**Background**

A young supplier of chassis parts has won its first series order and needs one hand-loaded workstation cell to start deliveries. It presses four plastic bushes into a cast aluminium cross member behind a guard. One cell is built, to order. It is a middle-priced machine, and an early start matters more than the last saving.

The casting weighs up to 10 kg. From the middle of its underside (X long, Y across, Z up):
- Body: 200 x 240 x 65 mm; the part reaches X 289 and Z 132.
- Two bores face outward at X ±100, Y 0, Z 30.
- Two ears, 20 mm thick, have bores facing outward at X 274, Y ±100, Z 117.
- All four bores are 20 H7, 15 mm deep.
- A 20.1 mm locating hole, 25 mm deep, opens downward at X -25, Y 0.

The acetal bushes are 12 x 20 x 14 mm and need up to 1,100 N each.

**Goals**

- Press all four bushes in one loading.
- Refuse a reversed or badly seated part, or a missing bush.
- Loading opening of at least 1,000 x 600 mm; loading height 800 to 1,050 mm; the part is set down with its near edge at most 200 mm inside the guard.
- A second opening for setters at the left end, at least 900 mm wide.
- Doors move by hand with under 50 N, stay where they are left, and endanger no one if a single part fails.
- The central hold on the part's top adjusts by at least 15 mm without tools, to suit contact pieces of other heights.

**Constraints**

- Floor space in production, operator panel included and guard open or shut: 2.4 x 1.8 m. Ceiling 2.8 m. Mass under 700 kg.
- Supplies: air at 6 bar; 230 V single-phase, 16 A.
- No hand can reach moving tools while the guard is shut.
- Loss of air or power must not drop the part, or any tool over 1 kg.
- Indoor factory, one operator.

---

**Four bores, four directions**

1. **Air cylinders of 63 mm bore press the bushes.** At 6 bar each gives π/4 × 63² × 0.6 = 1,870 N, or 1,680 N after a tenth for friction, against the 1,100 N needed. A 50 mm bore would leave 1,060 N, which is too little. Depth is set by a stop, so servo presses would add cost without need.

2. **Each bore gets its own slide.** A single press would mean turning a 10 kg casting three times, with bores at two heights. Each carriage runs on two size 20 rails with four ball blocks. A floating coupler keeps cylinder misalignment out of the guides. A shock absorber takes the arrival: 1,870 N × 0.012 m = 22 J of its 31 J.

3. **The two end slides have their cylinders in line.** The left unit ends 578 mm from the machine's centre, in the plane of the end door. The door leaf therefore has a 500 x 240 mm notch, and a fixed screen fills it.

4. **The front and rear slides carry their cylinders under the deck.** In line behind the carriage, a cylinder would end 490 + 68 + 10 + 37 + 176 = 781 mm from the centre line, but the rear wall's outer face is at 590 mm. Underslung, it ends at 566 mm. The price is a lever of 167 mm between cylinder and nose: 1,870 × 167 / 105 / 2 = 1,490 N up or down on each ball block. The nose also stands 46 mm beside the slide's middle, which adds 1,870 × 46 / 105 / 2 = 410 N sideways. Together that is 1,900 N at most, and ball blocks of this size are usually rated for over 10 kN. A 40 mm thick C-shaped frame brings the nose to the ear.

5. **Something solid stands behind every bush.** An anvil between the ears takes the cross slides' force, with 0.1 mm of play at each button. The end slides push against each other through the casting. If one arrives alone, the pin sees at most 1,870 × 22 / 789 = 52 MPa in bending, and hardened O1 yields at well over 1,000 MPa, so 20 mm is ample.

**Getting 10 kg over a pin and past the noses**

6. **The part goes onto raised rails just inside the door.** Loading straight into the nest would mean holding it 670 mm inside the guard. On the rails its near edge is 171 mm inside, and it is then pushed 380 mm to a stop. The surface is acetal, 922 mm above the floor.

7. **The lift raises the part 47 mm.** The ears then pass 16 mm over the nose holders, and the body clears the 22 mm pin tip. A guided 50 mm cylinder gives 1,060 N for about 200 N of load, and its rod lock holds if air fails.

8. **Three rests, one pin and the anvil locate the part.** The anvil's buttons keep it from turning about the pin. Two rests are air seats that the casting must close. The pin is 25 mm off centre, so a reversed part stays up on its tip and the seats keep leaking. Optical sensors check for a bush on every nose.

9. **Two clamps and a hold-down keep the part there.** After friction the clamps press 434 N each straight over the air seats, and the hold-down gives 1,060 N of its 1,178 N. A lone end slide tips the part with 1,870 × 30 = 56 N m; the hold-down alone resists with 1,060 × 55 = 58 N m. The weight of the 9.5 kg casting as drawn adds at least 93 × 55 = 5 N m, so 63 N m stand against 56.

10. **The hold-down hangs on an adjustable bridge.** Slotted brackets would need spanners and could tilt. Here one handwheel turns two self-locking screw jacks, 1 mm a turn over 20 mm. The 90 x 40 mm beam sees under 5 MPa, and bends 1,178 × 760³ / (48 × 69,000 × 2.43 million) = 0.06 mm. Acetal shoes at its ends take the tilt, because the cylinder hangs 52 mm in front.

**Doors that use no floor**

11. **Both doors lift.** Even a pair of hinged leaves at the long side would add about 0.6 m to a depth of 1.57 m and break the 1.8 m limit. Powered doors would add a crushing hazard.

12. **Each leaf hangs on two ropes with steel counterweights.** The side leaf's weights total 8.6 kg, so without them the operator would lift about 84 N. Spring plungers hold a leaf where it is left. If a rope goes slack, a catch wedges the leaf against its post. The weights run in clear tubes with a buffer at the bottom. Sliders guide the leaf in one post and float in the other, so post spacing needn't be exact.

13. **The switch cabinet closes the lower part of the rear wall.** It is 1,200 mm square over an opening 1,190 mm wide, which saves a pane and a separate footprint. The other openings in the guard's walls are filled with polycarbonate, 3 to 5 mm thick.

**A frame without welding**

14. **The frame is slotted aluminium profile:** mostly 80 x 80 mm in the base, 40 mm series in the cage, and 30 mm series in the door leaves and end sills. A welded steel frame would need machining for a flat table seat, and each later change would mean new holes.

15. **The table is 20 mm aluminium plate, 90 kg.** In steel it would weigh 262 kg and take the estimated 560 kg machine to 732 kg, over the limit.

**Stopping, air and leads**

16. The stop button and both door locks act in two channels on a safety relay. It cuts the valves and dumps the air, and both rod locks grip. A 24 V, 10 A supply feeds the controls.

17. Valves hang on the far wall. Most hoses run in a duct under the table and come up through grommets. Sensors plug into five distribution boxes. The leads of the sensors that move with the front and rear slides hang in loops from posts on their carriages.

**Making one of each**

- Profiles: sawn, drilled and tapped; screws into their end cores join most of them, so ends need only be square. The open ends on posts, door leaves and end sills have no caps, and edges left as sawn would cut a hand. These ends are therefore bevelled 0.5 mm round the outside and deburred by hand inside their slots and hollows, before assembly.
- Stands, decks and carriages: 6061 plate, milled flat with rounded inside corners, edge holes drilled in a jig.
- Table, cover strips and foot plates: laser-cut; dowel holes and threads machined afterwards.
- Noses, pin and anvil buttons: turned from O1, hardened and ground.
- Sliders, shoes, press pad and contact pad: acetal, milled or turned.
- Panes: routed.
- Operator arm: mitred steel tube, welded and powder coated.
- Bought: cylinders, guides, jacks, valves, locks, cabinet and controls.

**Order of assembly and service**

1. Square the base, then fit and level the table.
2. Dowel the nest to the table as the datum.
3. Build each slide on the bench, then dowel it down. Fit the lift and rear posts before the cross units.
4. Add clamps, bridge and shelf.
5. Fit the other posts; slide rails and panes down their slots, lowest first.
6. Lower in the leaves, then fit tubes, weights, pulleys and ropes.
7. Fit arm, control box and cabinet; pipe and wire.
8. Set stops at low pressure and prove every interlock.

Two screwed panels in the far wall give access to the right and rear slides' adjustments.

**Check against the brief**

- Four bushes in one loading, 1,100 N: met, 1,680 N each.
- Reversed part, bad seating, missing bush: sensors provided; to be tested.
- Loading opening: met, 1,190 x 680 mm, less 28 mm of width at the door lock and a 38 mm gusset in each upper corner. Height: met, 922 mm. Near edge: met, 171 mm.
- End opening: met only above the fixed screen, 1,100 mm wide less 28 mm at the lock; beside the screen about 300 mm is free on each side. Over the screen's height that misses the 900 mm: the buyer must be asked whether it will do, or the left unit must become shorter.
- Door force, holding and slack-rope catch: to be tested.
- Hold-down adjustment: met, 20 mm by handwheel.
- Floor space: met, about 2.08 x 1.57 m. Height: met, 2.52 m.
- Mass: estimated 560 kg; to be weighed.
- Supplies: met, 6 bar and 300 W at 230 V.
- Reach into the guard: to be tested. A 20 mm slot remains between table and rear rail, and the cage has no roof; its walls end about 2.4 m up. The table's 180 x 40 mm hose slot lies over a base without panels. The reach through or over all three must be worked out by ISO 13857 before release, and any that fails closed off.
- Loss of air or power: rod locks hold lift and hold-down; to be tested. The clamp rods, about 0.2 kg each, have no lock.
- Price: not costed. Early start: not shown; delivery times of the bought parts must be asked for.

Trade-offs I accept:
- Steel bushes would need pressure boosters.
- Clamps and hold-down keep only 3 mm of stroke in reserve, so a lower casting needs longer clamp pads.

Not settled: the rear bush is loaded at a reach of about 0.8 m in every cycle, which is more than most arms manage without leaning in. Unless the buyer agrees to that, the cell needs a hand-held bush loader, which isn't in the model yet.

design.py (build123d, millimetres) builds the pieces and their assembly, and ends with product, the parts list, where each made piece names the folder of its shop programs. Its other words: bodies: what moves as one, the first standing still; joins: how the copies of a body hold; joints: a tree, each at 0 in the pose drawn; stops: copies that meet at the end of a range; couples: gears, screws, belts and cables; cables: drawn only; order: each copy with the way it comes from, and how far; show: about six seconds of the product at work; carries: the load of its use; yearly: how many are made in a year; spec: the ratings, loads, sizes and flows of such a product; drives: what moves each axis; tools: tool points with their payload. Part 1 of 6:

FILE: design.py
"""Guarded assembly cell: four air slides press bushes into a clamped cross member, behind two counterweighted doors."""
import math
from collections import defaultdict, namedtuple
from functools import cache

from build123d import *


UP, DOWN, LEFT, RIGHT, FRONT, BACK = (0, 0, 1), (0, 0, -1), (-1, 0, 0), (1, 0, 0), (0, -1, 0), (0, 1, 0)
BOTH = (-1, 1)
ORIGIN = (0, 0, 0)

# ---- Standard holes
PITCH = {4: 0.7, 5: 0.8, 6: 1, 8: 1.25, 10: 1.5, 12: 1.75, 16: 2}
TAP_DRILL = {4: 3.3, 5: 4.2, 6: 5, 8: 6.8, 10: 8.5, 12: 10.2, 16: 14}
CLEARANCE = {4: 4.5, 5: 5.5, 6: 6.6, 8: 9, 10: 11, 12: 13.5}
COUNTERBORE = {4: 8, 5: 10, 6: 11, 8: 15, 10: 18}
DOWEL, DOWEL_L, DOWEL_HOLE = 8, 24, 13
DIAMOND_D, DIAMOND_LAND, DIAMOND_WAIST = 7.96, 1.5, 5.5  # in an 8 H7 hole this head takes up 0.09 each way in two pins' spacing
DIAMOND_SHANK = 8.03  # s6, tight in its H7 hole so that the pin can't turn
CROSS_PIN, CROSS_PIN_L = 6, 45
CROSS_PIN_SEAT = 5.98  # tight on the m6 pin, which nothing else keeps in
WASHER_T, HEAVY_WASHER_T = 1.6, 4
LEAD_IN = 0.5
BEVEL = 0.5  # at 45 degrees, on burnt and sawn edges that a hand meets
PLATE = 20  # aluminium tooling plate

# ---- Slotted profile: 40 series with slot 10, 30 series with slot 8
Slot = namedtuple("Slot", "grid gap lip wide knee floor depth thread tap access corner wall bite")  # access: the key hole over a central screw; bite: how far a pane stands in it
SLOT10 = Slot(40, 10, 4, 20, 8, 11, 12.5, 12, 30, 9, 3, 2.2, 10)
SLOT8 = Slot(30, 8.2, 2.2, 16.5, 5, 8.5, 9, 8, 22, 7, 2, 1.6, 7.5)

# ---- Base
BASE_X, BASE_Y = 760, 550  # half length, half width
BASE_Z, TABLE_Z = 80, 550
LEG = 80
LEG_H = TABLE_Z - PLATE - BASE_Z
LEG_X, LEG_Y = BASE_X - LEG / 2, BASE_Y - LEG / 2
INNER_X, INNER_Y = BASE_X - LEG, BASE_Y - LEG
LOWER_Z, UPPER_Z = BASE_Z + LEG / 2, TABLE_Z - PLATE - LEG / 2
UNDER_Z = UPPER_Z - LEG / 2
BEARER_X = (-330, 70, 390)
GUSSET, GUSSET_T, GUSSET_HOLE = 78, 8, 60
SMALL_GUSSET, SMALL_GUSSET_HOLE = 38, 25
FOOT_PLATE, FOOT_PLATE_T, FOOT_IN, FOOT_D = 160, 15, 70, 100
TABLE_SCREWS = [(x, s * (LEG_Y - 20)) for x in (-620, -220, 220, 620) for s in BOTH] + [(a * (LEG_X - 20), s * 340) for a in BOTH for s in BOTH] + [(x, 0) for x in BEARER_X]

# ---- Cage
POST_TOP = 2400
POST_H = POST_TOP - UNDER_Z
END_FACE, SIDE_FACE = -590, -670  # outer faces of the two walls with doors
END_SPAN, SIDE_SPAN = 2 * BASE_Y, 1190  # between their posts
FAR_X, REAR_Y = BASE_X - 20, BASE_Y + 20  # middle planes of the two fixed walls
SIDE_MID = BASE_X - 40 - SIDE_SPAN / 2
END_POST_X = END_FACE + LEG / 2
SILL_TOP, HEADER_Z, TOP_Z = 840, 1540, POST_TOP - 20
FAR_RAILS = (TABLE_Z + 20, 940, HEADER_Z, TOP_Z - 40)
REAR_RAILS = (TABLE_Z + 40, HEADER_Z, TOP_Z - 40)
FAR_STRUT_Y, CORNER_STRUT_Y = 250, BASE_Y - 40
POST_TIES = (1000, 2000)
INFILL_SCREWS = [(275 * k, 20) for k in range(-2, 3)]
PANE_T, LEAF_PANE_T, SCREEN_T = 4, 3, 5
PANEL_LAP = 35  # the two service panels lie on the outside of the far wall
FAR_SILL_OPENING = (END_SPAN, FAR_RAILS[1] - FAR_RAILS[0] - 40)
FAR_NARROW_OPENING = (CORNER_STRUT_Y - FAR_STRUT_Y - 60, FAR_RAILS[2] - FAR_RAILS[1] - 40)
FAR_SILL_SCREWS = [(x, s * (FAR_SILL_OPENING[1] / 2 + 20)) for x in (-510, -170, 170, 510) for s in BOTH]
FAR_NARROW_SCREWS = [(s * (FAR_NARROW_OPENING[0] / 2 + 20), z) for z in (-220, 220) for s in BOTH]

# ---- Doors; in a wall's frame X runs along it and Y inward from its outer face
LEAF_H, LEAF_GAP, LEAF_Y, STILE = 715, 5, 13, 30
NOTCH_W, NOTCH_H = 500, 240
BUFFER_L, BUFFER_W, BUFFER_H = 50, 20, 5
LEAF_SHUT = SILL_TOP + BUFFER_H
LEAF_TRAVEL = POST_TOP - LEAF_H - LEAF_SHUT
SIDE_OPEN, END_OPEN = LEAF_TRAVEL, 520
STRIP_W, STRIP_T, STRIP_IN = 85, 3, 30
STRIP_SCREWS = (15, 245, 470, 700)
SLIDER_L = 50
TOP_BUFFER_D, TOP_BUFFER_H = 10, 15
SLIDER_Z = (SLIDER_L / 2 + TOP_BUFFER_H, LEAF_H - SLIDER_L / 2 - TOP_BUFFER_H)
SLIDER_PLAY, SLIDER_FLOAT, PLUNGER_AT = 0.2, 1.2, 14  # to each side in the slot
PLUNGER_L = STILE / 2 - LEAF_Y + SLOT10.depth
HANDLE_PITCH, HANDLE_H = 120, 45
SIDE_HANDLE, END_HANDLE = 320, 270
SILL_GAP = NOTCH_W / 2 + 5  # half the opening between the end sills
ROPE, ROPE_GROOVE, PULLEY_D, PULLEY_W, PULLEY_Z = 3, 4, 80, 12, 64
FORK = (6, 34, 46)  # inside of the outer cheek, inside and outside of the inner cheek
FORK_BASE, FORK_H, FORK_W = 6, 118, 30
KEEPER_Z = PULLEY_Z + PULLEY_D / 2 + ROPE + 1 + CROSS_PIN / 2  # a pin 1 over the rim keeps the rope in its groove
BEARING_D, BEARING_W = 22, 7  # 608
CLIP_D, CLIP_GROOVE = 23, 1.1  # DIN 472
WEIGHT_D, SIDE_WEIGHT_L, END_WEIGHT_L = 35, 570, 505
SIDE_WEIGHT_TOP, END_WEIGHT_TOP = 1250, 1650
TUBE_D, TUBE_WALL, TUBE_Z, TUBE_L = 40, 2, 570, 1315
TUBE_FOOT_H, TUBE_FOOT_SCREWS, TUBE_BUFFER_D, TUBE_BUFFER_H = 36, (-9, -27), 30, 60
HOLDER_Z, HOLDER_T, HOLDER_FOOT = (660, 1800), 20, 8
TERMINAL_H, TERMINAL_STUD = 30, 20
CATCH_H, CATCH_SCREWS, PAWL_AT, PAWL_L, PAWL_W, PAWL_BACK = 16, (-30, -60), (6, 0, 11), 12.5, 4, 45  # the slack-rope catch
LOCK_Z, LOCK_L, LOCK_W, LOCK_H, LOCK_PITCH, LOCK_THROW = 1400, 110, 38, 28, 80, 10
LOCK_BOLT = (0, LOCK_W / 2, LEAF_GAP + STILE / 2)

# ---- Cylinders to ISO 15552
Cyl = namedtuple("Cyl", "bore stroke travel side square screw boss body cover reach rod thread fine stud port")  # travel: to the stop bolt or the work
Port = namedtuple("Port", "name d pitch tube")
G18, G14, G38 = Port("G1/8", 9.7, 0.907, 6), Port("G1/4", 13.2, 1.337, 8), Port("G3/8", 16.7, 1.337, 8)
END_CYL = Cyl(63, 105, 100, 75, 56.5, 8, 45, 121, 38, 37, 20, 16, 1.5, 32, G38)
CROSS_CYL = END_CYL._replace(stroke=55, travel=50)
CLAMP_CYL = Cyl(32, 80, 77, 45, 32.5, 6, 30, 94, 28, 26, 12, 10, 1.25, 22, G18)
BAR = 6
THROTTLE_H, FITTING_H = 34, 17
SWITCH_L, SWITCH_W, SWITCH_H = 26, 6, 4
COUPLER_L, COUPLER_GAP = 68, 10

# ---- Size 20 profile guide
RAIL_L, RAIL_PITCH, RAIL_H, RAIL_Y, GUIDE_H = 280, 60, 17.5, 60, 30
RAIL_HOLES = [20 + RAIL_PITCH * k for k in range(5)]
BLOCK_HOLES = [(a * 18, b * 16) for a in BOTH for b in BOTH]
RAIL_W, BLOCK_W, DATUM_PIN_L, DATUM_PROUD = 20, 44, 16, 3.5
CARRIAGE_Y = (-85, 98)  # wider on the side of the datum rail
STOP_L, STOP_H, STOP_Y, STOP_Z, STOP_SCREW_Y, STOP_REACH = 25, 28, 13, 14, 27, 42
DOG_H, DOG_SCREW_Y, STOP_BOLT_L = 25, 22, 70
ABSORBER_D, ABSORBER_PITCH, ABSORBER_STROKE, ABSORBER_NOSE, ABSORBER_L = 14, 1.5, 12, 15, 92
ABSORBER_Y, ABSORBER_Z = 13.5, 12

# ---- The work, from the nest's centre
WORK_W, WORK_H = 240, 65
WORK_ARM, WORK_ARM_W, WORK_ARM_T, WORK_BAR = 70, 60, 25, (222, 250)
EAR_X, EAR_D, EAR_T = 274, 30, 20
SEAT_D, SEAT_L = 20, 15  # H7
# An acetal bush is 0.04 to 0.08 tight. The tightest bears 6.3 MPa and goes in dry (friction 0.2) with 1100 N; a slide gives 1680 N after its own friction.
BUSH_BORE, BUSH_TIGHT, BUSH_L, PRESS_FORCE = 12.1, 0.06, 14, 1100

# ---- Nest and end units; in a unit's frame X runs outward from the nest centre
NEST_X, NEST_Z = 70, 875
WORK_TOP = NEST_Z + WORK_H
NEST_L, NEST_W, NEST_T = 150, 236, 30
NEST_STAND_Y, NEST_SCREW_X, NEST_DOWEL_X = 70, 55, 20
REST_X, REST_Y = -55, 105  # the work lies on three rests: an air seat under each clamp, and one pad
NEST_SEATS, NEST_PADS = [(REST_X, s * REST_Y) for s in BOTH], [(58, 0)]
NEST_PINS = [(-25, 0)]  # off centre, so that a reversed part stays up on its tip and leaves the air seats open
NEST_SENSORS = [(20, -35), (-58, 0), (20, 35)]
SENSOR_GAP, SENSOR_L = 1, 60
PAD_D, PAD_H = 24, 10
NEST_PLATE_Z = NEST_Z - PAD_H - NEST_T
PIN_HOLE, PIN_D = 20, 20.03  # tight in its H7 hole
PIN_LAND, PIN_TIP, PIN_CATCH = 12, 22, 5  # how far the straight part and the tip stand in the work, and how far aside the tip finds it
STAND_W, STAND_H, STAND_SCREW_Y, STAND_DOWEL_Y = 340, 260, 130, 80
END_STANDS = (160, 560)
BED_Z = TABLE_Z + STAND_H
BED_TOP = BED_Z + PLATE
BED_X, BED_W = (115, 648), 380
END_RAIL_X, END_BLOCKS = 118, (272, 358)
END_CARRIAGE = (230, 395)
END_DOG_X = 380
END_AXIS_Z = 905
TOOL_BLOCK_L, TOOL_BLOCK_W, TOOL_BLOCK_H = 75, 70, 50
TOOL_BLOCK_SCREWS = [(x, s * 24) for x in (12, TOOL_BLOCK_L - 12) for s in BOTH]
TOOL_BLOCK_DOWELS = [(TOOL_BLOCK_L / 2, y) for _, y in TOOL_BLOCK_SCREWS[:2]]
END_CYL_X = END_CARRIAGE[0] + TOOL_BLOCK_L + COUPLER_L + COUPLER_GAP + END_CYL.reach
WALL_W, WALL_SCREW_Y = 266, 118
PORTAL_H, PORTAL_L, PORTAL_Y = 115, 60, (50, 170)
PORTAL_SCREW_Y = (75, 145)
PLATFORM_X = 335
PLATFORM_Z = BED_TOP + PORTAL_H
NOSE_SHANK, NOSE_IN, NOSE_L, NOSE_SCREW, NOSE_NECK = 16, 24, 30, 13, 13
NOSE_FIT, NOSE_GROOVE, PILOT_D = NOSE_SHANK - 0.03, 8, 11.9
RING_D, RING_CORD, RING_GROOVE, RING_AT = 9.5, 1.5, 2.1, NOSE_L + 4  # the bush squeezes this O-ring by 13 %
WORK_END = END_CARRIAGE[0] - NOSE_L - END_CYL.travel
END_EYE = (200, 120)  # the sensor that looks across an end nose
ANVIL_T, ANVIL_FEET, ANVIL_ARCH, ANVIL_SCREW_Y, ANVIL_DOWEL_Y = 30, (104, 160), (108, 135), 145, 120
BUTTON_D, BUTTON_T, BUTTON_SHANK, BUTTON_IN, BUTTON_PLAY = 36, 8, 10.03, 16, 0.1
RESERVE = 3  # stroke that is left when the hold-down bears on the work, or the lift has set it down

# ---- Cross units; X runs outward from the machine's centre line
CROSS_X = 390
CROSS_STAND, CHEEK_Y, CHEEK_H = (200, 545), 85, 315
CHEEK_ARCH = (275, 430, 150)
CHEEK_FEET, CHEEK_DOWEL, CHEEK_TOP = (220, 452), 250, (220, 340, 470)
CROSS_DECK_Z = TABLE_Z + CHEEK_H
CROSS_RAIL_X, CROSS_BLOCKS = 240, (335, 440)
CROSS_CARRIAGE, CROSS_DOG_X = (255, 490), 480
CROSS_TOP = CROSS_DECK_Z + 2 * PLATE + GUIDE_H
CROSS_AXIS_Z = CROSS_DECK_Z - 40
CROSS_CYL_X = CROSS_CARRIAGE[0] + PLATE + COUPLER_L + COUPLER_GAP + CROSS_CYL.reach
HANGER_SCREW_Y = 43
LUG_L, LUG_W, LUG_SCREWS = 38, 72, [(x, s * 28) for x in (10, 29) for s in BOTH]
C_T, C_TOP, C_THROAT = 40, 1250, (295, 1020, 1165)
C_JAW_X, C_ARM_X, C_NOSE_Z = 180, 130, 992
NOSE_OFFSET = CROSS_X - NEST_X - EAR_X  # the nose stands beside the jaw, so that the raised work passes the frame
WORK_SIDE = C_JAW_X - NOSE_L - CROSS_CYL.travel
NOSE_HOLDER_L, NOSE_HOLDER_H, NOSE_HOLDER_SCREWS, NOSE_HOLDER_DOWELS = 120, 32, (40, 108), (60, 88)
C_SCREWS, C_DOWELS = (325, 385, 445), (355, 415)
EYE_X, EYE_Z, EYE_PITCH, EYE_T = 150, 1195, 25, 12  # the sensor that looks down on the nose
CABLE_POST_X, CABLE_POST_SCREWS, CABLE_POST_H = 477, (42, 70), 260
FEED_Y, FEED_Z, FEED_OUT = 56, 40, 14  # the coupling in the post

# ---- Clamps; in a stand's frame X runs outward from the centre line, Y along the machine away from the nest
CLAMP_X = -200
CLAMP_LEGS, CLAMP_LEG_W, CLAMP_LEG_H, CLAMP_LEG_SCREW = [(275, 210), (300, -100)], 150, 440, 50
CLAMP_TOP = TABLE_Z + CLAMP_LEG_H + PLATE
CLAMP_OUT = 450
DECK_HOLE = (405, -62)  # the hold-down's hoses go down here
GOOSENECK_T, GOOSENECK_TURN, GOOSENECK_FOOT, GOOSENECK_SCREWS = 30, 35, (235, 405), (260, 380)  # from the clamp's axis
CLAMP_PAD_H, CLAMP_PAD_IN = 30, 15
CLAMP_FACE_Z = WORK_TOP + CLAMP_CYL.travel + CLAMP_PAD_H - CLAMP_PAD_IN + CLAMP_CYL.stud + CLAMP_CYL.reach
CLAMP_FLANGE_T, CLAMP_FLANGE_SCREWS = 15, (60, 95)
SHIELD_Y, SHIELD_PITCH = -60, 45

# ---- Bridge
COLUMN_X, BRIDGE_Y = 380, 52
COLUMN_L, COLUMN_W, COLUMN_H, COLUMN_SCREW_Y = 70, 110, 305, 40
CHANNEL_W, CHANNEL_D = 50, 60
TIE_Z, TIE_T = PLATFORM_Z + PLATE + COLUMN_H, 25
BEAM_L, BEAM_T, BEAM_H, BEAM_Z = 790, 40, 90, 1175
BEAM_TRAVEL, JACK_LEAD = 20, 1  # mm, and mm a turn of the handwheel
SHOE_SCREWS, SHOE_PLAY, SHOE_WEB = (12, 30), 0.2, 4
TANG_D, TANG_L, TANG_PIN_Z, PIN_ACCESS = 12, 46, 53, 10  # each spindle hangs loose on a cross pin, so the shoes take the beam's tilt
JACK_SCREWS = [(a * 26, b * 38) for a in BOTH for b in BOTH]
WORM_Y, WORM_Z, WORM_END, JACK_PILOT = -24, 80, 55, 24
SHAFT_D, SHAFT_FLAT, FLAT_L = 10, 4, 14
SLEEVE_L, SLEEVE_ON, SLEEVE_SCREW = 80, 25, 12
WHEEL_D = 120
HOLD_BORE, HOLD_STROKE, HOLD_W, HOLD_T, HOLD_DEAD = 50, 100, 148, 64, 44
HOLD_H = HOLD_STROKE + HOLD_DEAD
HOLD_Z = BEAM_Z + BEAM_H - HOLD_H
HOLD_SCREWS = [(a * 35, z) for a in BOTH for z in (15, 70)]  # from the beam's lower edge
HOLD_PLATE, PRESS_PAD_SCREW = 28, 35
PRESS_PAD_H, PRESS_PAD_WEB = HOLD_Z - HOLD_PLATE - HOLD_STROKE + RESERVE - WORK_TOP, 36

# ---- Loading lift, from the nest's centre: raised, its rails carry the work in over pin and noses; lowered, they leave it on the rests
LIFT_STROKE, LIFT_Y, LIFT_PLATE_W, LIFT_STAND_W = 50, -190, 80, 150
LIFT_RISE = LIFT_STROKE - RESERVE
LOAD_RAIL_X, LOAD_RAIL_W, LOAD_RAIL_H, LOAD_RAIL_L, LOAD_RAIL_SCREW = 95, 30, 40, 620, 25
WEAR_T, FENCE_H, WEAR_SCREWS, WEAR_SUNK, LOAD_PLAY = 10, 14, (-270, -90, 90, 270), 0.6, 1
LOAD_TRAVEL = LOAD_RAIL_L - WORK_W - LOAD_PLAY
LOAD_RAIL_Y = WORK_W / 2 + LOAD_PLAY - LOAD_RAIL_L / 2
LOAD_RAIL_Z = NEST_Z + LIFT_RISE - WEAR_T - LOAD_RAIL_H
LIFT_Z = LOAD_RAIL_Z - PLATE - HOLD_PLATE - LIFT_STROKE
LIFT_STAND_Y = LIFT_Y + (HOLD_T + PLATE) / 2
RAIL_STOP_T, RAIL_STOP_H, RAIL_STOP_SCREWS = 6, 70, (10, 30)
Guided = namedtuple("Guided", "stroke screws")  # screws: from the face that the rods leave
HOLD_CYL = Guided(HOLD_STROKE, [(x, BEAM_Z - HOLD_Z + z) for x, z in HOLD_SCREWS])
LIFT_CYL = Guided(LIFT_STROKE, [(a * 35, z) for a in BOTH for z in (35, 75)])

# ---- Shelf, air and wiring
SHELF_X, SHELF_HOLE = (-770, -585), (-625, 60)
SHELF_LEG, SHELF_LEG_X, SHELF_LEG_Y, SHELF_LEG_SCREW = (70, 90), -620, 205, 25
SCREEN_GAP, NOTCH_SCREEN_SCREWS, SHELF_SCREEN_SCREWS = 4, (25, 95), (50, 210)  # fixed screens fill the end door's notch and the gap under the shelf
SCREEN_HOLE, SCREEN_HOLE_D = (167, 1050), 24
BUSH_TRAY, BUSH_TRAY_SCREW, BUSH_TRAY_H = (-715, 20), 100, 40
AIR_BAR, AIR_BAR_SCREW, AIR_BAR_H = (-600, -70), 45, 50
SHUT_OFF_Z, SHUT_OFF_PITCH, AIR_UNIT_PITCH = 680, 30, 50
SEATING_X, SEATING_SIDE, SEATING_HOLES, SEATING_PORTS, SEATING_H = 515, (520, 800), (15, 45), (70, 105), 150
SEATING_W, SEATING_T, SEATING_TOP = 44, 36, 180
REGULATOR, REGULATOR_R, REGULATOR_PORTS = (560, 130), 15, (12, 26, 40)
BIN, BIN_SCREW = (270, -345), 60
BOX_L, BOX_SCREW, BOX_H, BOX_SOCKET, PLUG_H = 150, 65, 22, 32, 26
Hub = namedtuple("Hub", "x y z turn plugs")
SENSOR_BOXES = {"front": Hub(-100, -490, TABLE_Z, 0, 5), "rear": Hub(-100, 490, TABLE_Z, 0, 3), "left": Hub(-240, 0, TABLE_Z, 180, 6), "right": Hub(380, 0, TABLE_Z, 0, 8), "shelf": Hub(-690, -135, BED_TOP, 0, 4)}
GROMMET_D, TIE_D = 40, 10
BUNDLE = [(11 * math.cos(a), 11 * math.sin(a)) for a in map(math.radians, range(0, 360, 60))]
GROMMETS = {"left": (-410, 0), "right": (550, 0), "front": (440, -420), "rear": (440, 420), "front clamp": (-282, -448), "rear clamp": (-282, 448), "front box": (-60, -410), "rear box": (-60, 410), "air": (-655, 90), "lift": (125, -330)}
HOSE_SLOT = (652, 273, 180, 40)
FEED_HOSE = 12
VALVE_TUBES = [(8, 8)] * 4 + [(6, 6)] * 2 + [(8, 8)] * 3 + [(FEED_HOSE, 4)]  # slides, clamps, hold-down, rod locks, lift, and supply with seating air
VALVE_Y, VALVE_PITCH, VALVES = 198, 16, len(VALVE_TUBES)
MANIFOLD_SCREW_Y, MANIFOLD_Z = (167, 373), HEADER_Z - 15
DUCT_X, DUCT_W, DUCT_D, DUCT_SCREW_Y = (-480, 676), 170, 55, (172, 368)

# ---- Control box and its arm
ARM_D, ARM_WALL, ARM_Z, ARM_REACH, ARM_SWING, ARM_KNEE = 60, 3, 375, 406, 210, 35
ARM_FLANGE_D, ARM_FLANGE_T, ARM_SPIGOT, ARM_OUTLET = 130, 28, 8, 24
ARM_SCREWS = [(a * 20, b * 51) for a in BOTH for b in BOTH]
SOCKET_D, SOCKET_L, SOCKET_T, SOCKET_IN, SOCKET_BORE = 73, 105, 12, 80, 44
SOCKET_SQUARE, SOCKET_SCREWS = 62, (20, 60)
CASE_W, CASE_H, CASE_D, CASE_Z, CASE_TURN = 300, 380, 130, 1030, -26
LID_D, LID_GAP, SHEET, CASE_R = 22, 1, 1.5, 8
SPARE_INLETS = [(s * 105, -30) for s in BOTH]
RIM, SEAL_EDGE, SEAL_H, SEAL_SQUEEZE = 8, (2, 10), 6, 1.6  # a collar round each opening presses into foam in the door
PANEL_Z, PANEL_CUT, PANEL_D, BLOCK_D = 102, (198, 142), 44, 42
BUTTON_HOLE, BUTTON_PITCH, BUTTON_ROWS = 22.5, 31, (-48, -106)  # IEC 60947-5-1
BUTTONS = {"Red lamp": [(-3, 0)], "Green lamp": [(-2, 0)], "Selector": [(-1, 0), (1, 0), (2, 0), (3, 0)], "Red button": [(-3, 1)], "Green button": [(-2, 1)], "Yellow button": [(-1, 1)], "Blue button": [(0, 1)], "Blanking plug": [(0, 0)], "Stop button": [(3, 1)]}
CAM_LOCK_IN, CAM_LAP, HINGE_Z, HINGE_HOLE, CASE_HANDLE = 24, 4.5, 145, 9, 105
HINGE_PIN, LID_SWING, CABINET_SWING = 3.5, 150, 162  # the lid opens against the handle, a door until its hinges fold
CLINCH = {4: (5.4, 7.9), 5: (6.4, 8.7)}  # hole, body
FLOOR_W, FLOOR_T = 160, 5
DOOR_D = LID_D + LID_GAP
CAM_GRIP = DOOR_D + SHEET + 0.1
CAM_RAMP = SEAL_SQUEEZE + 0.4

# ---- Switch cabinet
CABINET, CABINET_D, CABINET_T, CABINET_HINGES = 1200, 240, 1.2, 1000
CABINET_Z = REAR_RAILS[0] - 20
DOOR_EDGE, DOOR_LOCKS, HINGE_NUT_L = 2, 700, 6
CABINET_SCREWS = [(x, z - CABINET_Z) for x in (-520, -170, 170, 520) for z in REAR_RAILS[:2]]
CABINET_INLETS, CABINET_INLET_Y, GLAND_X = (-300, -235, 140), 110, 260
MAINS_D, MAINS_PLUG_D, MAINS_PLUG_AT = 9, 52, (480, 780)
GEAR_W, GEAR_H, GEAR_T, GEAR_Y, GEAR_Z = 560, 640, 2.5, 20, 520
GEAR_SCREWS = [(a * (GEAR_W / 2 - 20), b * (GEAR_H / 2 - 20)) for a in BOTH for b in BOTH]
DIN_L, DIN_Z, DIN_SCREW = 520, (-200, 0, 200), 245
MAIN_SWITCH = (CABINET / 2, 120, 800)
PLATE_EARTH, FRAME_EARTH_X, TABLE_EARTH, CAGE_EARTH_Z = (-240, -270), 300, (150, 510), 540
CABINET_STUDS, DOOR_STUD, STUD_L, LUG_END = [(-530, 600), (530, 600), (340, 120)], (550, DOOR_D - CABINET_T, 0), 10, (22, 0, 3)  # welded earth studs M8

# ---- Cut list: cells of the section, length, tapped cores as (x, y, end), cross holes as (axis, offset, station), and whether its ends lie open and are bevelled
Bar = namedtuple("Bar", "slot cells length tapped holes bevelled", defaults=((), (), False))


def both_ends(*cores):
    return [(x, y, end) for x, y in cores for end in (0, 1)]


def at_heights(axis, offset, *heights):
    return [(axis, offset, z - UNDER_Z) for z in heights]


ONE_CORE, TWO_CORES = both_ends((0, 0)), both_ends((-20, 20), (20, 20))
STRUT_HOLES = [("y", s * 20, INNER_X + 20) for s in BOTH]
LEG_BAR = Bar(SLOT10, (2, 2), LEG_H, [(-20, -20, 0), (20, 20, 0)], [(a, s * 20, z + 20 - BASE_Z) for a in "xy" for s in BOTH for z in (LOWER_Z, UPPER_Z)])
LOWER_RAIL_BAR = Bar(SLOT10, (2, 2), 2 * INNER_X, TWO_CORES, STRUT_HOLES)
UPPER_RAIL_BAR = Bar(SLOT10, (2, 2), 2 * INNER_X, TWO_CORES, STRUT_HOLES + [("x", s * 20, INNER_X + x) for s in BOTH for x in BEARER_X])
CROSS_RAIL_BAR = Bar(SLOT10, (2, 2), 2 * INNER_Y, TWO_CORES)
BASE_STRUT_BAR = Bar(SLOT10, (2, 2), LEG_H - 2 * LEG, both_ends((20, -20), (20, 20)))
BEARER_BAR = Bar(SLOT10, (1, 2), 2 * INNER_Y, both_ends((0, -20), (0, 20)))
SIDE_POST_HOLES = at_heights("x", -40, UNDER_Z + 20, SILL_TOP - 20) + at_heights("x", 0, HEADER_Z, TOP_Z)
END_POST_BOLTS = (UPPER_Z - 20, UPPER_Z + 20)
NEAR_POST_BAR = Bar(SLOT10, (1, 3), POST_H, [(0, -40, 1)], SIDE_POST_HOLES + at_heights("x", 40, *POST_TIES), bevelled=True)
RIGHT_POST_BAR = Bar(SLOT10, (1, 3), POST_H, [(0, -40, 1)], SIDE_POST_HOLES + at_heights("y", 0, *FAR_RAILS), bevelled=True)
END_POST_HOLES = at_heights("y", -20, *END_POST_BOLTS, TABLE_Z + 15, SILL_TOP - 15) + at_heights("y", 20, HEADER_Z, TOP_Z)
END_POST_BAR = Bar(SLOT10, (2, 1), POST_H, [(-20, 0, 1)], END_POST_HOLES, bevelled=True)
REAR_POST_BAR = Bar(SLOT10, (2, 1), POST_H, [(-20, 0, 1)], END_POST_HOLES + at_heights("x", 0, *REAR_RAILS), bevelled=True)
FAR_POST_BAR = Bar(SLOT10, (2, 1), POST_H, (), at_heights("x", 0, *REAR_RAILS) + at_heights("y", 20, UPPER_Z, *FAR_RAILS) + at_heights("y", -20, UPPER_Z), bevelled=True)
SIDE_RAIL_BAR = Bar(SLOT10, (1, 1), SIDE_SPAN, ONE_CORE)
SILL_RAIL_BAR = Bar(SLOT10, (1, 1), SIDE_SPAN, ONE_CORE, [("y", 0, SIDE_SPAN / 2)])
SILL_STRUT_BAR = Bar(SLOT10, (1, 1), SILL_TOP - UNDER_Z - 80, ONE_CORE)
END_RAIL_BAR = Bar(SLOT10, (1, 1), END_SPAN, ONE_CORE)
FAR_RAIL_BAR = Bar(SLOT10, (1, 1), END_SPAN, ONE_CORE, [("y", 0, BASE_Y + y) for y in (FAR_STRUT_Y, CORNER_STRUT_Y - 20)])
FAR_STRUT_BAR = Bar(SLOT10, (1, 1), FAR_NARROW_OPENING[1], ONE_CORE)
CORNER_STRUT_BAR = Bar(SLOT10, (2, 1), FAR_STRUT_BAR.length, both_ends((-20, 0)))
END_SILL_RAIL_BAR = Bar(SLOT8, (1, 1), BASE_Y - SILL_GAP, [(0, 0, 1)], [("y", 0, STILE / 2)], bevelled=True)
END_SILL_POST_BAR = Bar(SLOT8, (1, 1), SILL_TOP - TABLE_Z - 2 * STILE, ONE_CORE)
LEAF_RAIL_Z = (STILE / 2, LEAF_H - STILE / 2)
SIDE_STILE_BAR = Bar(SLOT8, (1, 1), LEAF_H, (), [("x", 0, z) for z in LEAF_RAIL_Z], bevelled=True)
END_STILE_BAR = Bar(SLOT8, (1, 1), LEAF_H, (), [("x", 0, z) for z in (*LEAF_RAIL_Z, NOTCH_H + STILE / 2)], bevelled=True)
SIDE_LEAF_IN, END_LEAF_IN = (span - 2 * (LEAF_GAP + STILE) for span in (SIDE_SPAN, END_SPAN))
SIDE_LEAF_RAIL_BAR = Bar(SLOT8, (1, 1), SIDE_LEAF_IN, ONE_CORE, [("y", 0, SIDE_LEAF_IN / 2)])
MULLION_BAR = Bar(SLOT8, (1, 1), LEAF_H - 2 * STILE, ONE_CORE)
END_LEAF_RAIL_BAR = Bar(SLOT8, (1, 1), END_LEAF_IN, ONE_CORE)
NOTCH_RAIL_BAR = Bar(SLOT8, (1, 1), END_LEAF_IN, ONE_CORE, [("y", 0, (END_LEAF_IN + s * (NOTCH_W + STILE)) / 2) for s in BOTH])
NOTCH_POST_BAR = Bar(SLOT8, (1, 1), NOTCH_H - STILE, ONE_CORE)
NOTCH_FOOT_BAR = Bar(SLOT8, (1, 1), (END_LEAF_IN - NOTCH_W) / 2, [(0, 0, 1)], [("y", 0, STILE / 2)], bevelled=True)

# ---- Panes, by the clear opening that each fills
Bay = namedtuple("Bay", "width height t slot")
DEEPER_SLOT = SLOT10.depth - SLOT8.depth  # an end sill's pane runs on into its post
BAYS = {
    "Side top": Bay(SIDE_SPAN, TOP_Z - HEADER_Z - 40, PANE_T, SLOT10),
    "End top": Bay(END_SPAN, TOP_Z - HEADER_Z - 40, PANE_T, SLOT10),
    "Rear top": Bay(SIDE_SPAN, REAR_RAILS[2] - HEADER_Z - 40, PANE_T, SLOT10),
    "Far top": Bay(END_SPAN, FAR_RAILS[3] - HEADER_Z - 40, PANE_T, SLOT10),
    "Far window": Bay(BASE_Y + FAR_STRUT_Y - 20, FAR_STRUT_BAR.length, SCREEN_T, SLOT10),
    "Side sill": Bay(SIDE_SPAN / 2 - 20, SILL_STRUT_BAR.length, PANE_T, SLOT10),
    "End sill": Bay(END_SILL_RAIL_BAR.length - STILE + DEEPER_SLOT, END_SILL_POST_BAR.length, PANE_T, SLOT8),
    "Side leaf": Bay((SIDE_LEAF_IN - STILE) / 2, MULLION_BAR.length, LEAF_PANE_T, SLOT8),
    "End leaf": Bay(END_LEAF_IN, LEAF_H - NOTCH_H - 2 * STILE, LEAF_PANE_T, SLOT8),
    "Notch": Bay(NOTCH_FOOT_BAR.length - STILE, NOTCH_POST_BAR.length, LEAF_PANE_T, SLOT8),
}


# ======================================================================== Features
CUT = Mode.SUBTRACT


def facing(point, way=UP, x=None):
    """A place at point whose Z runs along way."""
    return Plane(origin=point, z_dir=way, x_dir=x or (BACK if abs(Vector(way).X) > 0.9 else RIGHT)).location


def level(points, z):
    return [(x, y, z) for x, y in points]


def across(width):
    return (-width / 2, width / 2)


def corners(a, b):
    return [(i * a, j * b) for i in BOTH for j in BOTH]


def slab(x, y, z, mode=Mode.ADD):
    """A block between the limits x, y and z."""
    with Locations(tuple(sum(v) / 2 for v in (x, y, z))):
        Box(*(abs(v[1] - v[0]) for v in (x, y, z)), mode=mode)


def prism(outline, axis, span, mode=Mode.ADD):
    """An outline of (u, v) or (u, v, corner radius), extruded over span along an axis. u, v are y, z for X; x, z for Y; x, y for Z."""
    plane = {"x": Plane.YZ.offset(span[0]), "y": Plane.XZ.offset(-span[1]), "z": Plane.XY.offset(span[0])}[axis]
    with BuildSketch(plane) as sketch:
        Polygon(*[p[:2] for p in outline], align=None)
        for u, v, radius in (p for p in outline if len(p) == 3):
            fillet(sketch.vertices().sort_by_distance((u, v, 0))[0], radius)
    extrude(sketch.sketch, span[1] - span[0], dir=plane.z_dir, mode=mode)


def rounded(u, v, radius):
    return [(u[0], v[0], radius), (u[1], v[0], radius), (u[1], v[1], radius), (u[0], v[1], radius)]


def turned(profile, mode=Mode.ADD):
    """A profile of (radius, z) or (radius, z, corner radius), revolved about Z."""
    with BuildSketch(Plane.XZ) as sketch:
        Polygon(*[p[:2] for p in profile], align=None)
        for u, v, radius in (p for p in profile if len(p) == 3):
            fillet(sketch.vertices().sort_by_distance((u, v, 0))[0], radius)
    revolve(sketch.sketch, Axis.Z, mode=mode)


def studs(points, way, d, length):
    with Locations(*[facing(p, way) for p in points]):
        Cylinder(d / 2, length, align=(Align.CENTER, Align.CENTER, Align.MIN))


def hexagon(flats, z, mode=Mode.ADD):
    with BuildSketch(Plane.XY.offset(z[0])) as sketch:
        RegularPolygon(flats / 2, 6, major_radius=False)
    extrude(sketch.sketch, z[1] - z[0], mode=mode)


def drilled(points, way, d, depth):
    """Holes at points on a face that looks along way."""
    with Locations(*[facing(p, way) for p in points]):
        Cylinder(d / 2, depth, align=(Align.CENTER, Align.CENTER, Align.MAX), mode=CUT)


def tapped(points, way, d, depth):
    """Blind threads, drilled three pitches deeper."""
    drilled(points, way, TAP_DRILL[d], depth + math.ceil(3 * PITCH[d]))
    drilled(points, way, d, depth)


def counterbored(points, way, d, depth, sunk=None):
    drilled(points, way, CLEARANCE[d], depth)
    drilled(points, way, COUNTERBORE[d], sunk or d + 1)


def countersunk(points, way, d, mouth):
    """A 90 degree cone at the mouth of holes."""
    with Locations(*[facing(p, way) for p in points]):
        Cone(d / 2, mouth / 2, (mouth - d) / 2, align=(Align.CENTER, Align.CENTER, Align.MAX), mode=CUT)


def reamed(points, way, d, depth):
    """H7 holes with a lead-in."""
    drilled(points, way, d, depth)
    countersunk(points, way, d, d + 2 * LEAD_IN)


def bevel_rims(part):
    """Breaks the outline of a plate on both faces."""
    faces = part.faces().sort_by(Axis.Z)
    chamfer(faces[0].outer_wire().edges() + faces[-1].outer_wire().edges(), BEVEL)


def seen_from(frame, points):
    """Plan positions on the table of points given in a unit's frame."""
    return [tuple(round(v, 3) for v in (frame * Pos(x, y)).position)[:2] for x, y in points]


END_FRAMES = {"left": Pos(NEST_X, 0) * Rot(Z=180), "right": Pos(NEST_X, 0)}
CROSS_FRAMES = {"front": Pos(CROSS_X, 0) * Rot(Z=-90), "rear": Pos(CROSS_X, 0) * Rot(Z=90)}
SIDES = {"front": -1, "rear": 1}
GOOSENECK_AT = {s: Pos(REST_Y, s * (CLAMP_X - NEST_X - REST_X)) * Rot(Z=s * GOOSENECK_TURN) for s in BOTH}  # in its stand's frame


# ======================================================================== Profiles
@cache
def section(slot, cells):
    """The extruded section: a T-slot on every outer face of a cell, a core hole in each cell, hollow in between."""
    half = slot.grid / 2
    width, depth = (n * slot.grid for n in cells)
    cores = [(half - width / 2 + i * slot.grid, half - depth / 2 + j * slot.grid) for i in range(cells[0]) for j in range(cells[1])]
    mouths = [Pos(x, y) * Rot(Z=turn) * Pos(0, half) for x, y in cores
              for turn, outer in ((0, y + half == depth / 2), (180, half - y == depth / 2), (-90, x + half == width / 2), (90, half - x == width / 2)) if outer]
    tee = [(slot.gap / 2, 0), (slot.gap / 2, -slot.lip), (slot.wide / 2, -slot.lip), (slot.wide / 2, -slot.knee), (slot.floor / 2, -slot.depth)]
    jacket = [(slot.wide / 2 + slot.wall, 0), (slot.wide / 2 + slot.wall, -slot.knee - 1), (slot.floor / 2 + 1, -slot.depth - slot.wall)]
    with BuildSketch() as hollow:
        RectangleRounded(width - 2 * slot.wall, depth - 2 * slot.wall, 1)
        with Locations(*mouths):
            Polygon(*[(-x, y) for x, y in jacket], *jacket[::-1], align=None, mode=CUT)
        with Locations(*cores):
            Rectangle(2 * (half - slot.depth), 2 * (half - slot.depth), mode=CUT)
    with BuildSketch() as sketch:
        RectangleRounded(width, depth, slot.corner)
        add(hollow.sketch, mode=CUT)
        with Locations(*mouths):
            Polygon(*[(-x, y) for x, y in tee], *tee[::-1], align=None, mode=CUT)
        with Locations(*cores):
            Circle(TAP_DRILL[slot.thread] / 2, mode=CUT)
    return sketch.sketch


def cross_holes(bar):
    """Each cross hole of a bar as its mouth, the way that this looks, and its depth."""
    width, depth = (n * bar.slot.grid for n in bar.cells)
    return [((width / 2, off, z), RIGHT, width) if axis == "x" else ((off, depth / 2, z), BACK, depth) for axis, off, z in bar.holes]


def member(bar):
    with BuildPart() as part:
        if bar.bevelled:
            prism(rounded(*(across(n * bar.slot.grid) for n in bar.cells), bar.slot.corner), "z", (0, bar.length))
            bevel_rims(part)
        extrude(section(bar.slot, bar.cells), bar.length, dir=UP, mode=Mode.INTERSECT if bar.bevelled else Mode.ADD)
        for x, y, end in bar.tapped:
            drilled([(x, y, end * bar.length)], UP if end else DOWN, bar.slot.thread, bar.slot.tap)
        for mouth, way, depth in cross_holes(bar):
            drilled([mouth], way, bar.slot.access, depth)
    return part.part


def make_leg():
    return member(LEG_BAR)


def make_lower_rail():
    return member(LOWER_RAIL_BAR)


def make_upper_rail():
    return member(UPPER_RAIL_BAR)


def make_cross_rail():
    return member(CROSS_RAIL_BAR)


def make_base_strut():
    return member(BASE_STRUT_BAR)


def make_bearer():
    return member(BEARER_BAR)


def make_near_post():
    return member(NEAR_POST_BAR)


def make_right_post():
    return member(RIGHT_POST_BAR)


def make_end_post():
    return member(END_POST_BAR)


def make_rear_post():
    return member(REAR_POST_BAR)


def make_far_post():
    return member(FAR_POST_BAR)


def make_side_rail():
    return member(SIDE_RAIL_BAR)


def make_sill_rail():
    return member(SILL_RAIL_BAR)


def make_sill_strut():
    return member(SILL_STRUT_BAR)


def make_end_rail():
    return member(END_RAIL_BAR)


def make_far_rail():
    return member(FAR_RAIL_BAR)


def make_far_strut():
    return member(FAR_STRUT_BAR)


def make_corner_strut():
    return member(CORNER_STRUT_BAR)


def make_end_sill_rail():
    return member(END_SILL_RAIL_BAR)


def make_end_sill_post():
    return member(END_SILL_POST_BAR)


def make_side_stile():
    return member(SIDE_STILE_BAR)


def make_end_stile():
    return member(END_STILE_BAR)


def make_side_leaf_rail():
    return member(SIDE_LEAF_RAIL_BAR)


def make_mullion():
    return member(MULLION_BAR)


def make_end_leaf_rail():
    return member(END_LEAF_RAIL_BAR)


def make_notch_rail():
    return member(NOTCH_RAIL_BAR)


def make_notch_post():
    return member(NOTCH_POST_BAR)


def make_notch_foot():
    return member(NOTCH_FOOT_BAR)


# ======================================================================== Panes
def sheet(width, height, t):
    prism(rounded(across(width), across(height), 3), "z", across(t))


def pane(bay):
    with BuildPart() as part:
        sheet(bay.width + 2 * bay.slot.bite, bay.height + 2 * bay.slot.bite, bay.t)
    return part.part


def make_gasket(bay):
    """Bought U-strip that lines the slot all round a pane, down to its floor; it is notched at the corners for the screw heads."""
    reach, bite = 2 * bay.slot.depth - 0.4, 2 * bay.slot.bite
    with BuildPart() as part:
        Box(bay.width + reach, bay.height, bay.slot.gap)
        Box(bay.width, bay.height + reach, bay.slot.gap)
        Box(bay.width + bite + 0.6, bay.height + bite + 0.6, bay.slot.gap)
        Box(bay.width + bite, bay.height + bite, bay.t, mode=CUT)
        Box(bay.width, bay.height, bay.slot.gap, mode=CUT)
    return part.part


def make_side_top_pane():
    return pane(BAYS["Side top"])


def make_end_top_pane():
    return pane(BAYS["End top"])


def make_rear_top_pane():
    return pane(BAYS["Rear top"])


def make_far_top_pane():
    return pane(BAYS["Far top"])


def make_far_window_pane():
    return pane(BAYS["Far window"])


def make_far_narrow_pane():
    """Service panel: it comes off for the rear slide's tooling and the valves."""
    with BuildPart() as part:
        sheet(FAR_NARROW_OPENING[0] + 2 * PANEL_LAP, FAR_NARROW_OPENING[1] + 6, SCREEN_T)
        drilled(level(FAR_NARROW_SCREWS, SCREEN_T / 2), UP, CLEARANCE[10], SCREEN_T)
    return part.part


def make_far_sill_pane():
    """Service panel: it comes off for the stop bolts, throttles and switches of the right and rear slides."""
    with BuildPart() as part:
        sheet(*(size + 2 * PANEL_LAP for size in FAR_SILL_OPENING), SCREEN_T)
        drilled(level(FAR_SILL_SCREWS, SCREEN_T / 2), UP, CLEARANCE[10], SCREEN_T)  # wide, for the pane's growth with heat
    return part.part


NOTCH_SCREEN_H = LEAF_SHUT + NOTCH_H - BED_TOP - 2 * SCREEN_GAP
NOTCH_SCREEN_Z = BED_TOP + SCREEN_GAP + NOTCH_SCREEN_H / 2
NOTCH_SCREEN_HOLES = [(s * sum(PORTAL_Y) / 2, BED_TOP + z - NOTCH_SCREEN_Z) for z in NOTCH_SCREEN_SCREWS for s in BOTH]
SHELF_SCREEN_HOLES = [(s * SHELF_LEG_Y, z - STAND_H / 2) for z in SHELF_SCREEN_SCREWS for s in BOTH]
SCREEN_GROMMET = (-SCREEN_HOLE[0], SCREEN_HOLE[1] - NOTCH_SCREEN_Z, SCREEN_T / 2)


def make_notch_screen():
    """Stands on the left unit's portal; the shut end door closes round it."""
    with BuildPart() as part:
        sheet(NOTCH_W - 2 * SCREEN_GAP, NOTCH_SCREEN_H, SCREEN_T)
        drilled(level(NOTCH_SCREEN_HOLES, SCREEN_T / 2), UP, CLEARANCE[8], SCREEN_T)
        drilled([SCREEN_GROMMET], UP, SCREEN_HOLE_D, SCREEN_T)
    return part.part


def make_shelf_screen():
    """Fills the opening between the end sills, behind the shelf's legs."""
    with BuildPart() as part:
        sheet(2 * (SILL_GAP - SCREEN_GAP), STAND_H - 2 * SCREEN_GAP, SCREEN_T)
        drilled(level(SHELF_SCREEN_HOLES, SCREEN_T / 2), UP, CLEARANCE[8], SCREEN_T)
    return part.part


def make_side_sill_pane():
    return pane(BAYS["Side sill"])


def make_end_sill_pane():
    return pane(BAYS["End sill"])


def make_side_leaf_pane():
    return pane(BAYS["Side leaf"])


def make_end_leaf_pane():
    return pane(BAYS["End leaf"])


def make_notch_pane():
    return pane(BAYS["Notch"])


# ======================================================================== Base
def make_foot_plate():
    """Its origin is the leg's axis; X and Y point into the base."""
    near, far = -LEG / 2, FOOT_PLATE - LEG / 2
    with BuildPart() as part:
        prism([(near, near, 3), (far, near, 3), (far, FOOT_IN, 3), (FOOT_IN, far, 3), (near, far, 3)], "z", (-FOOT_PLATE_T, 0))
        drilled([(x, y, 0) for x, y, _ in LEG_BAR.tapped], UP, CLEARANCE[12], FOOT_PLATE_T)
        drilled([(FOOT_IN, FOOT_IN, 0)], UP, 16, FOOT_PLATE_T)  # M16 for the foot
    return part.part


def stand_screws(stations):
    return [(x, s * STAND_SCREW_Y) for x in stations for s in BOTH]


def stand_dowels(stations):
    return [(x, s * STAND_DOWEL_Y) for x, s in zip(stations, BOTH)]


NEST_SCREWS, NEST_DOWELS = corners(NEST_SCREW_X, NEST_STAND_Y), [(-s * NEST_DOWEL_X, s * NEST_STAND_Y) for s in BOTH]
LIFT_SCREWS, LIFT_DOWELS = ([(s * x, LIFT_STAND_Y) for s in BOTH] for x in (NEST_SCREW_X, 35))
CHEEK_SCREWS = [(x, s * CHEEK_Y) for x in CHEEK_FEET for s in BOTH]
CHEEK_DOWELS = [(CHEEK_DOWEL, s * CHEEK_Y) for s in BOTH]
CLAMP_LEG_SCREWS = [(x + s * CLAMP_LEG_SCREW, y) for x, y in CLAMP_LEGS for s in BOTH]
SHELF_LEG_SCREWS = [(SHELF_LEG_X, a * SHELF_LEG_Y + b * SHELF_LEG_SCREW) for a in BOTH for b in BOTH]
TABLE_BOLTS = [*(p for f in END_FRAMES.values() for p in seen_from(f, stand_screws(END_STANDS))), *(p for f in CROSS_FRAMES.values() for p in seen_from(f, CHEEK_SCREWS)),
               *seen_from(Pos(NEST_X, 0), NEST_SCREWS + LIFT_SCREWS), *((CLAMP_X - y, s * x) for x, y in CLAMP_LEG_SCREWS for s in BOTH), *SHELF_LEG_SCREWS]
TABLE_DOWELS = [*(p for f in END_FRAMES.values() for p in seen_from(f, stand_dowels(END_STANDS))), *(p for f in CROSS_FRAMES.values() for p in seen_from(f, CHEEK_DOWELS)),
                *seen_from(Pos(NEST_X, 0), NEST_DOWELS), *((CLAMP_X - y, s * x) for x, y in CLAMP_LEGS for s in BOTH)]
TABLE_LIFT_PINS = seen_from(Pos(NEST_X, 0), LIFT_DOWELS)


def box_screws(z):
    return [(hub.x + s * BOX_SCREW, hub.y) for hub in SENSOR_BOXES.values() if hub.z == z for s in BOTH]


def make_table():
    with BuildPart() as part:
        with BuildSketch():
            RectangleRounded(2 * BASE_X, 2 * BASE_Y, SLOT10.corner)
            with Locations(*GROMMETS.values()):
                Circle(GROMMET_D / 2, mode=CUT)
            with Locations(HOSE_SLOT[:2]):
                RectangleRounded(HOSE_SLOT[3], HOSE_SLOT[2], 10, mode=CUT)
        extrude(amount=PLATE)
        bevel_rims(part)
        drilled(level(TABLE_SCREWS, PLATE), UP, CLEARANCE[8], PLATE)
        countersunk(level(TABLE_SCREWS, PLATE), UP, CLEARANCE[8], 17.92)  # ISO 10642 M8
        drilled(level(TABLE_BOLTS, PLATE), UP, CLEARANCE[10], PLATE)
        reamed(level(TABLE_DOWELS + TABLE_LIFT_PINS, PLATE), UP, DOWEL, DOWEL_HOLE)
        drilled(level(box_screws(TABLE_Z), PLATE), UP, 5, PLATE)
        drilled([(BIN[0] + s * BIN_SCREW, BIN[1], PLATE) for s in BOTH], UP, 6, PLATE)
        drilled(level([TABLE_EARTH], PLATE), UP, 8, PLATE)
    return part.part


def make_sill_infill():
    """Keeps hands out of the gap between the side sill and the base."""
    with BuildPart() as part:
        prism(rounded(across(SIDE_SPAN - 4), (4, -SIDE_FACE - BASE_Y - 2), 3), "z", (0, STRIP_T))
        bevel_rims(part)
        drilled(level(INFILL_SCREWS, STRIP_T), UP, CLEARANCE[8], STRIP_T)
    return part.part

# ======================================================================== Door gear
def make_cover_strip():
    """Joins a stile (x = 0) to its sliders in the post (x = 40)."""
    with BuildPart() as part:
        prism(rounded((-STRIP_IN, STRIP_W - STRIP_IN), (0, LEAF_H), 2), "z", (0, STRIP_T))
        bevel_rims(part)
        drilled([(0, y, STRIP_T) for y in STRIP_SCREWS], UP, CLEARANCE[6], STRIP_T)
        drilled([(PULLEY_D / 2, y, STRIP_T) for y in SLIDER_Z], UP, CLEARANCE[5], STRIP_T)
    return part.part


def slider(play, holes):
    """Runs in slot 10; z = 0 is the post's face, and the strip lies on its back."""
    back, neck, hook, foot = STILE / 2 - LEAF_Y, SLOT10.gap / 2 - play, -SLOT10.lip - 0.3, 0.2 - SLOT10.knee
    rib = 0.5 - SLOT10.depth
    half = [(8.5, back), (8.5, 0.2), (neck, 0.2), (neck, hook), (8.5, hook), (8.5, foot), (neck, foot), (neck, rib)]
    with BuildPart() as part:
        prism(half + [(-x, z) for x, z in half[::-1]], "y", across(SLIDER_L))
        drilled([(0, y, back) for y in holes], UP, 5, back - rib)
    return part.part


def make_slider():
    """Guides the leaf in one post, and carries a spring plunger."""
    return slider(SLIDER_PLAY, (0, PLUNGER_AT))


def make_floating_slider():
    """Takes up the error in the posts' spacing."""
    return slider(SLIDER_FLOAT, (0,))


def make_pulley_fork():
    """Stands on a post; y = 0 is the post's outer face."""
    with BuildPart() as part:
        prism([(0, 0), (LEG, 0), (LEG, FORK_BASE + 6), (FORK[2], FORK_BASE + 6, 5.5), (FORK[2], FORK_H), (FORK[1], FORK_H), (FORK[1], FORK_BASE, 4.5),
               (FORK[0], FORK_BASE, 4.5), (FORK[0], FORK_H), (0, FORK_H)], "x", across(FORK_W))
        drilled([(0, 20, FORK_BASE)], UP, 12.5, FORK_BASE)
        reamed([(0, 60, 0)], DOWN, 9.97, FORK_BASE + 6)  # 0.03 tight on the pin that enters the post's second core
        drilled([(0, 0, PULLEY_Z)], FRONT, 8.2, FORK[0])
        drilled([(0, FORK[2], PULLEY_Z)], BACK, 8, FORK[2] - FORK[1])
        reamed([(0, 0, KEEPER_Z)], FRONT, CROSS_PIN, FORK[0])
        reamed([(0, FORK[2], KEEPER_Z)], BACK, CROSS_PIN_SEAT, FORK[2] - FORK[1])
    return part.part


def make_pulley():
    """Its 608 bearing is pressed in to a shoulder, 0.08 tight, and kept by a circlip."""
    seat, clip = BEARING_D / 2 - 0.04, BEARING_W / 2 + CLIP_GROOVE
    root, rim, half, groove = (PULLEY_D - ROPE) / 2, PULLEY_D / 2 + ROPE, PULLEY_W / 2, ROPE_GROOVE / 2
    with BuildPart() as part:
        turned([(9.5, -half), (rim - LEAD_IN, -half), (rim, LEAD_IN - half), (rim, -groove), (root, -groove), (root, groove), (rim, groove), (rim, half - LEAD_IN), (rim - LEAD_IN, half),
                (seat + LEAD_IN, half), (seat, half - LEAD_IN), (seat, clip), (CLIP_D / 2, clip), (CLIP_D / 2, BEARING_W / 2), (seat, BEARING_W / 2), (seat, -BEARING_W / 2), (9.5, -BEARING_W / 2)])
    return part.part


def spacer(length):
    with BuildPart() as part:
        turned([(4.1, 0), (6, 0), (6, length), (4.1, length)])
    return part.part


def make_short_spacer():
    return spacer(LEAF_Y - BEARING_W / 2 - FORK[0])


def make_long_spacer():
    return spacer(FORK[1] - LEAF_Y - BEARING_W / 2)


def weight(length):
    with BuildPart() as part:
        studs([ORIGIN], DOWN, WEIGHT_D, length)
        tapped([ORIGIN], UP, 8, 20)
    return part.part


def make_side_weight():
    return weight(SIDE_WEIGHT_L)


def make_end_weight():
    return weight(END_WEIGHT_L)


def make_guide_tube():
    with BuildPart() as part:
        studs([ORIGIN], UP, TUBE_D, TUBE_L)
        drilled([ORIGIN], DOWN, TUBE_D - 2 * TUBE_WALL, TUBE_L)
    return part.part


def make_tube_holder():
    """A half saddle in which the tube, at the origin, is bonded; the post lies at x = -20."""
    r, post, screw = TUBE_D / 2, -TUBE_D / 2, 60 - LEAF_Y
    with BuildPart() as part:
        with BuildSketch():
            Circle(r + 6)
            Polygon((post, 0), (post + HOLDER_FOOT, 0), (post + HOLDER_FOOT, screw + 11), (post, screw + 11), align=None)
            Polygon((post, r), (post, 0), (0, 0), (0, -16), (2 * r, -16), (2 * r, -2 * r), (-2 * r, -2 * r), (-2 * r, r), align=None, mode=CUT)
            Circle(r + 0.05, mode=CUT)
            Polygon((post, 0), (0, 0), (0, 10), (post, 10), align=None, mode=CUT)
        extrude(amount=HOLDER_T / 2, both=True)
        fillet(part.edges().filter_by(Axis.Z).sort_by_distance((post + HOLDER_FOOT, r + 3, 0))[0], 4.5)
        drilled([(post, screw, 0)], LEFT, CLEARANCE[8], HOLDER_FOOT)
    return part.part


def make_tube_foot():
    """Shuts the tube, at the origin, and catches a weight whose rope has let go."""
    with BuildPart() as part:
        slab(across(TUBE_D), across(TUBE_D), (-TUBE_FOOT_H, 0))
        drilled([(TUBE_D / 2, 20 - LEAF_Y, z) for z in TUBE_FOOT_SCREWS], RIGHT, CLEARANCE[8], TUBE_D)
    return part.part


# ======================================================================== Nest
def upright(width, height, screws, dowel):
    """A plate on edge, across X, with M10 holes and a dowel hole above and below."""
    slab(across(PLATE), across(width), (0, height))
    for z, way in ((0, DOWN), (height, UP)):
        tapped([(0, s * screws, z) for s in BOTH], way, 10, 24)
        reamed([(0, dowel, z)], way, DOWEL, DOWEL_HOLE)


def make_stand_plate():
    with BuildPart() as part:
        upright(STAND_W, STAND_H, STAND_SCREW_Y, STAND_DOWEL_Y)
        prism(rounded(across(STAND_W - 140), (45, STAND_H - 75), 20), "x", across(PLATE), CUT)
    return part.part


def make_nest_stand():
    with BuildPart() as part:
        upright(NEST_L, NEST_PLATE_Z - TABLE_Z, NEST_SCREW_X, NEST_DOWEL_X)
    return part.part


def make_nest_plate():
    with BuildPart() as part:
        prism(rounded(across(NEST_L), across(NEST_W), 5), "z", (0, NEST_T))
        counterbored(level(NEST_SCREWS, NEST_T), UP, 10, NEST_T)
        reamed(level(NEST_DOWELS, NEST_T), UP, DOWEL, NEST_T)
        reamed(level(NEST_PINS, NEST_T), UP, PIN_HOLE, NEST_T)
        reamed(level(NEST_SEATS, NEST_T), UP, 10, NEST_T)
        tapped(level(NEST_PADS, NEST_T), UP, 5, 12)
        drilled(level(NEST_SENSORS, NEST_T), UP, 12, NEST_T)  # M12 x 1 for the part sensors
    return part.part


def make_locating_pin():
    with BuildPart() as part:
        turned([(0, -25), (PIN_HOLE / 2 - LEAD_IN, -25), (PIN_D / 2, -23.5), (PIN_D / 2, PAD_H + PIN_LAND), (PIN_HOLE / 2 - PIN_CATCH, PAD_H + PIN_TIP), (0, PAD_H + PIN_TIP)])
    return part.part


def make_air_seat():
    """A rest whose bleed hole the seated workpiece shuts. Its shank is bonded, with 0.03 of play, and tapped M5 for the fitting."""
    shank, foot = 4.985, -NEST_T
    with BuildPart() as part:
        turned([(2.5, foot), (4.5, foot), (shank, foot + 1.5), (shank, 0), (9, 0), (9, PAD_H - 1), (8, PAD_H), (1.5, PAD_H), (1.5, foot + 20.4), (2.1, foot + 20), (2.1, foot + 8), (2.5, foot + 8)])
    return part.part


def make_contact_pad():
    with BuildPart() as part:
        turned([(0, 0), (PAD_D / 2, 0), (PAD_D / 2, PAD_H - 1), (PAD_D / 2 - 1, PAD_H), (0, PAD_H)])
        counterbored([(0, 0, PAD_H)], UP, 5, PAD_H)
    return part.part


ANVIL_FACE = WORK_SIDE - EAR_T - BUTTON_T
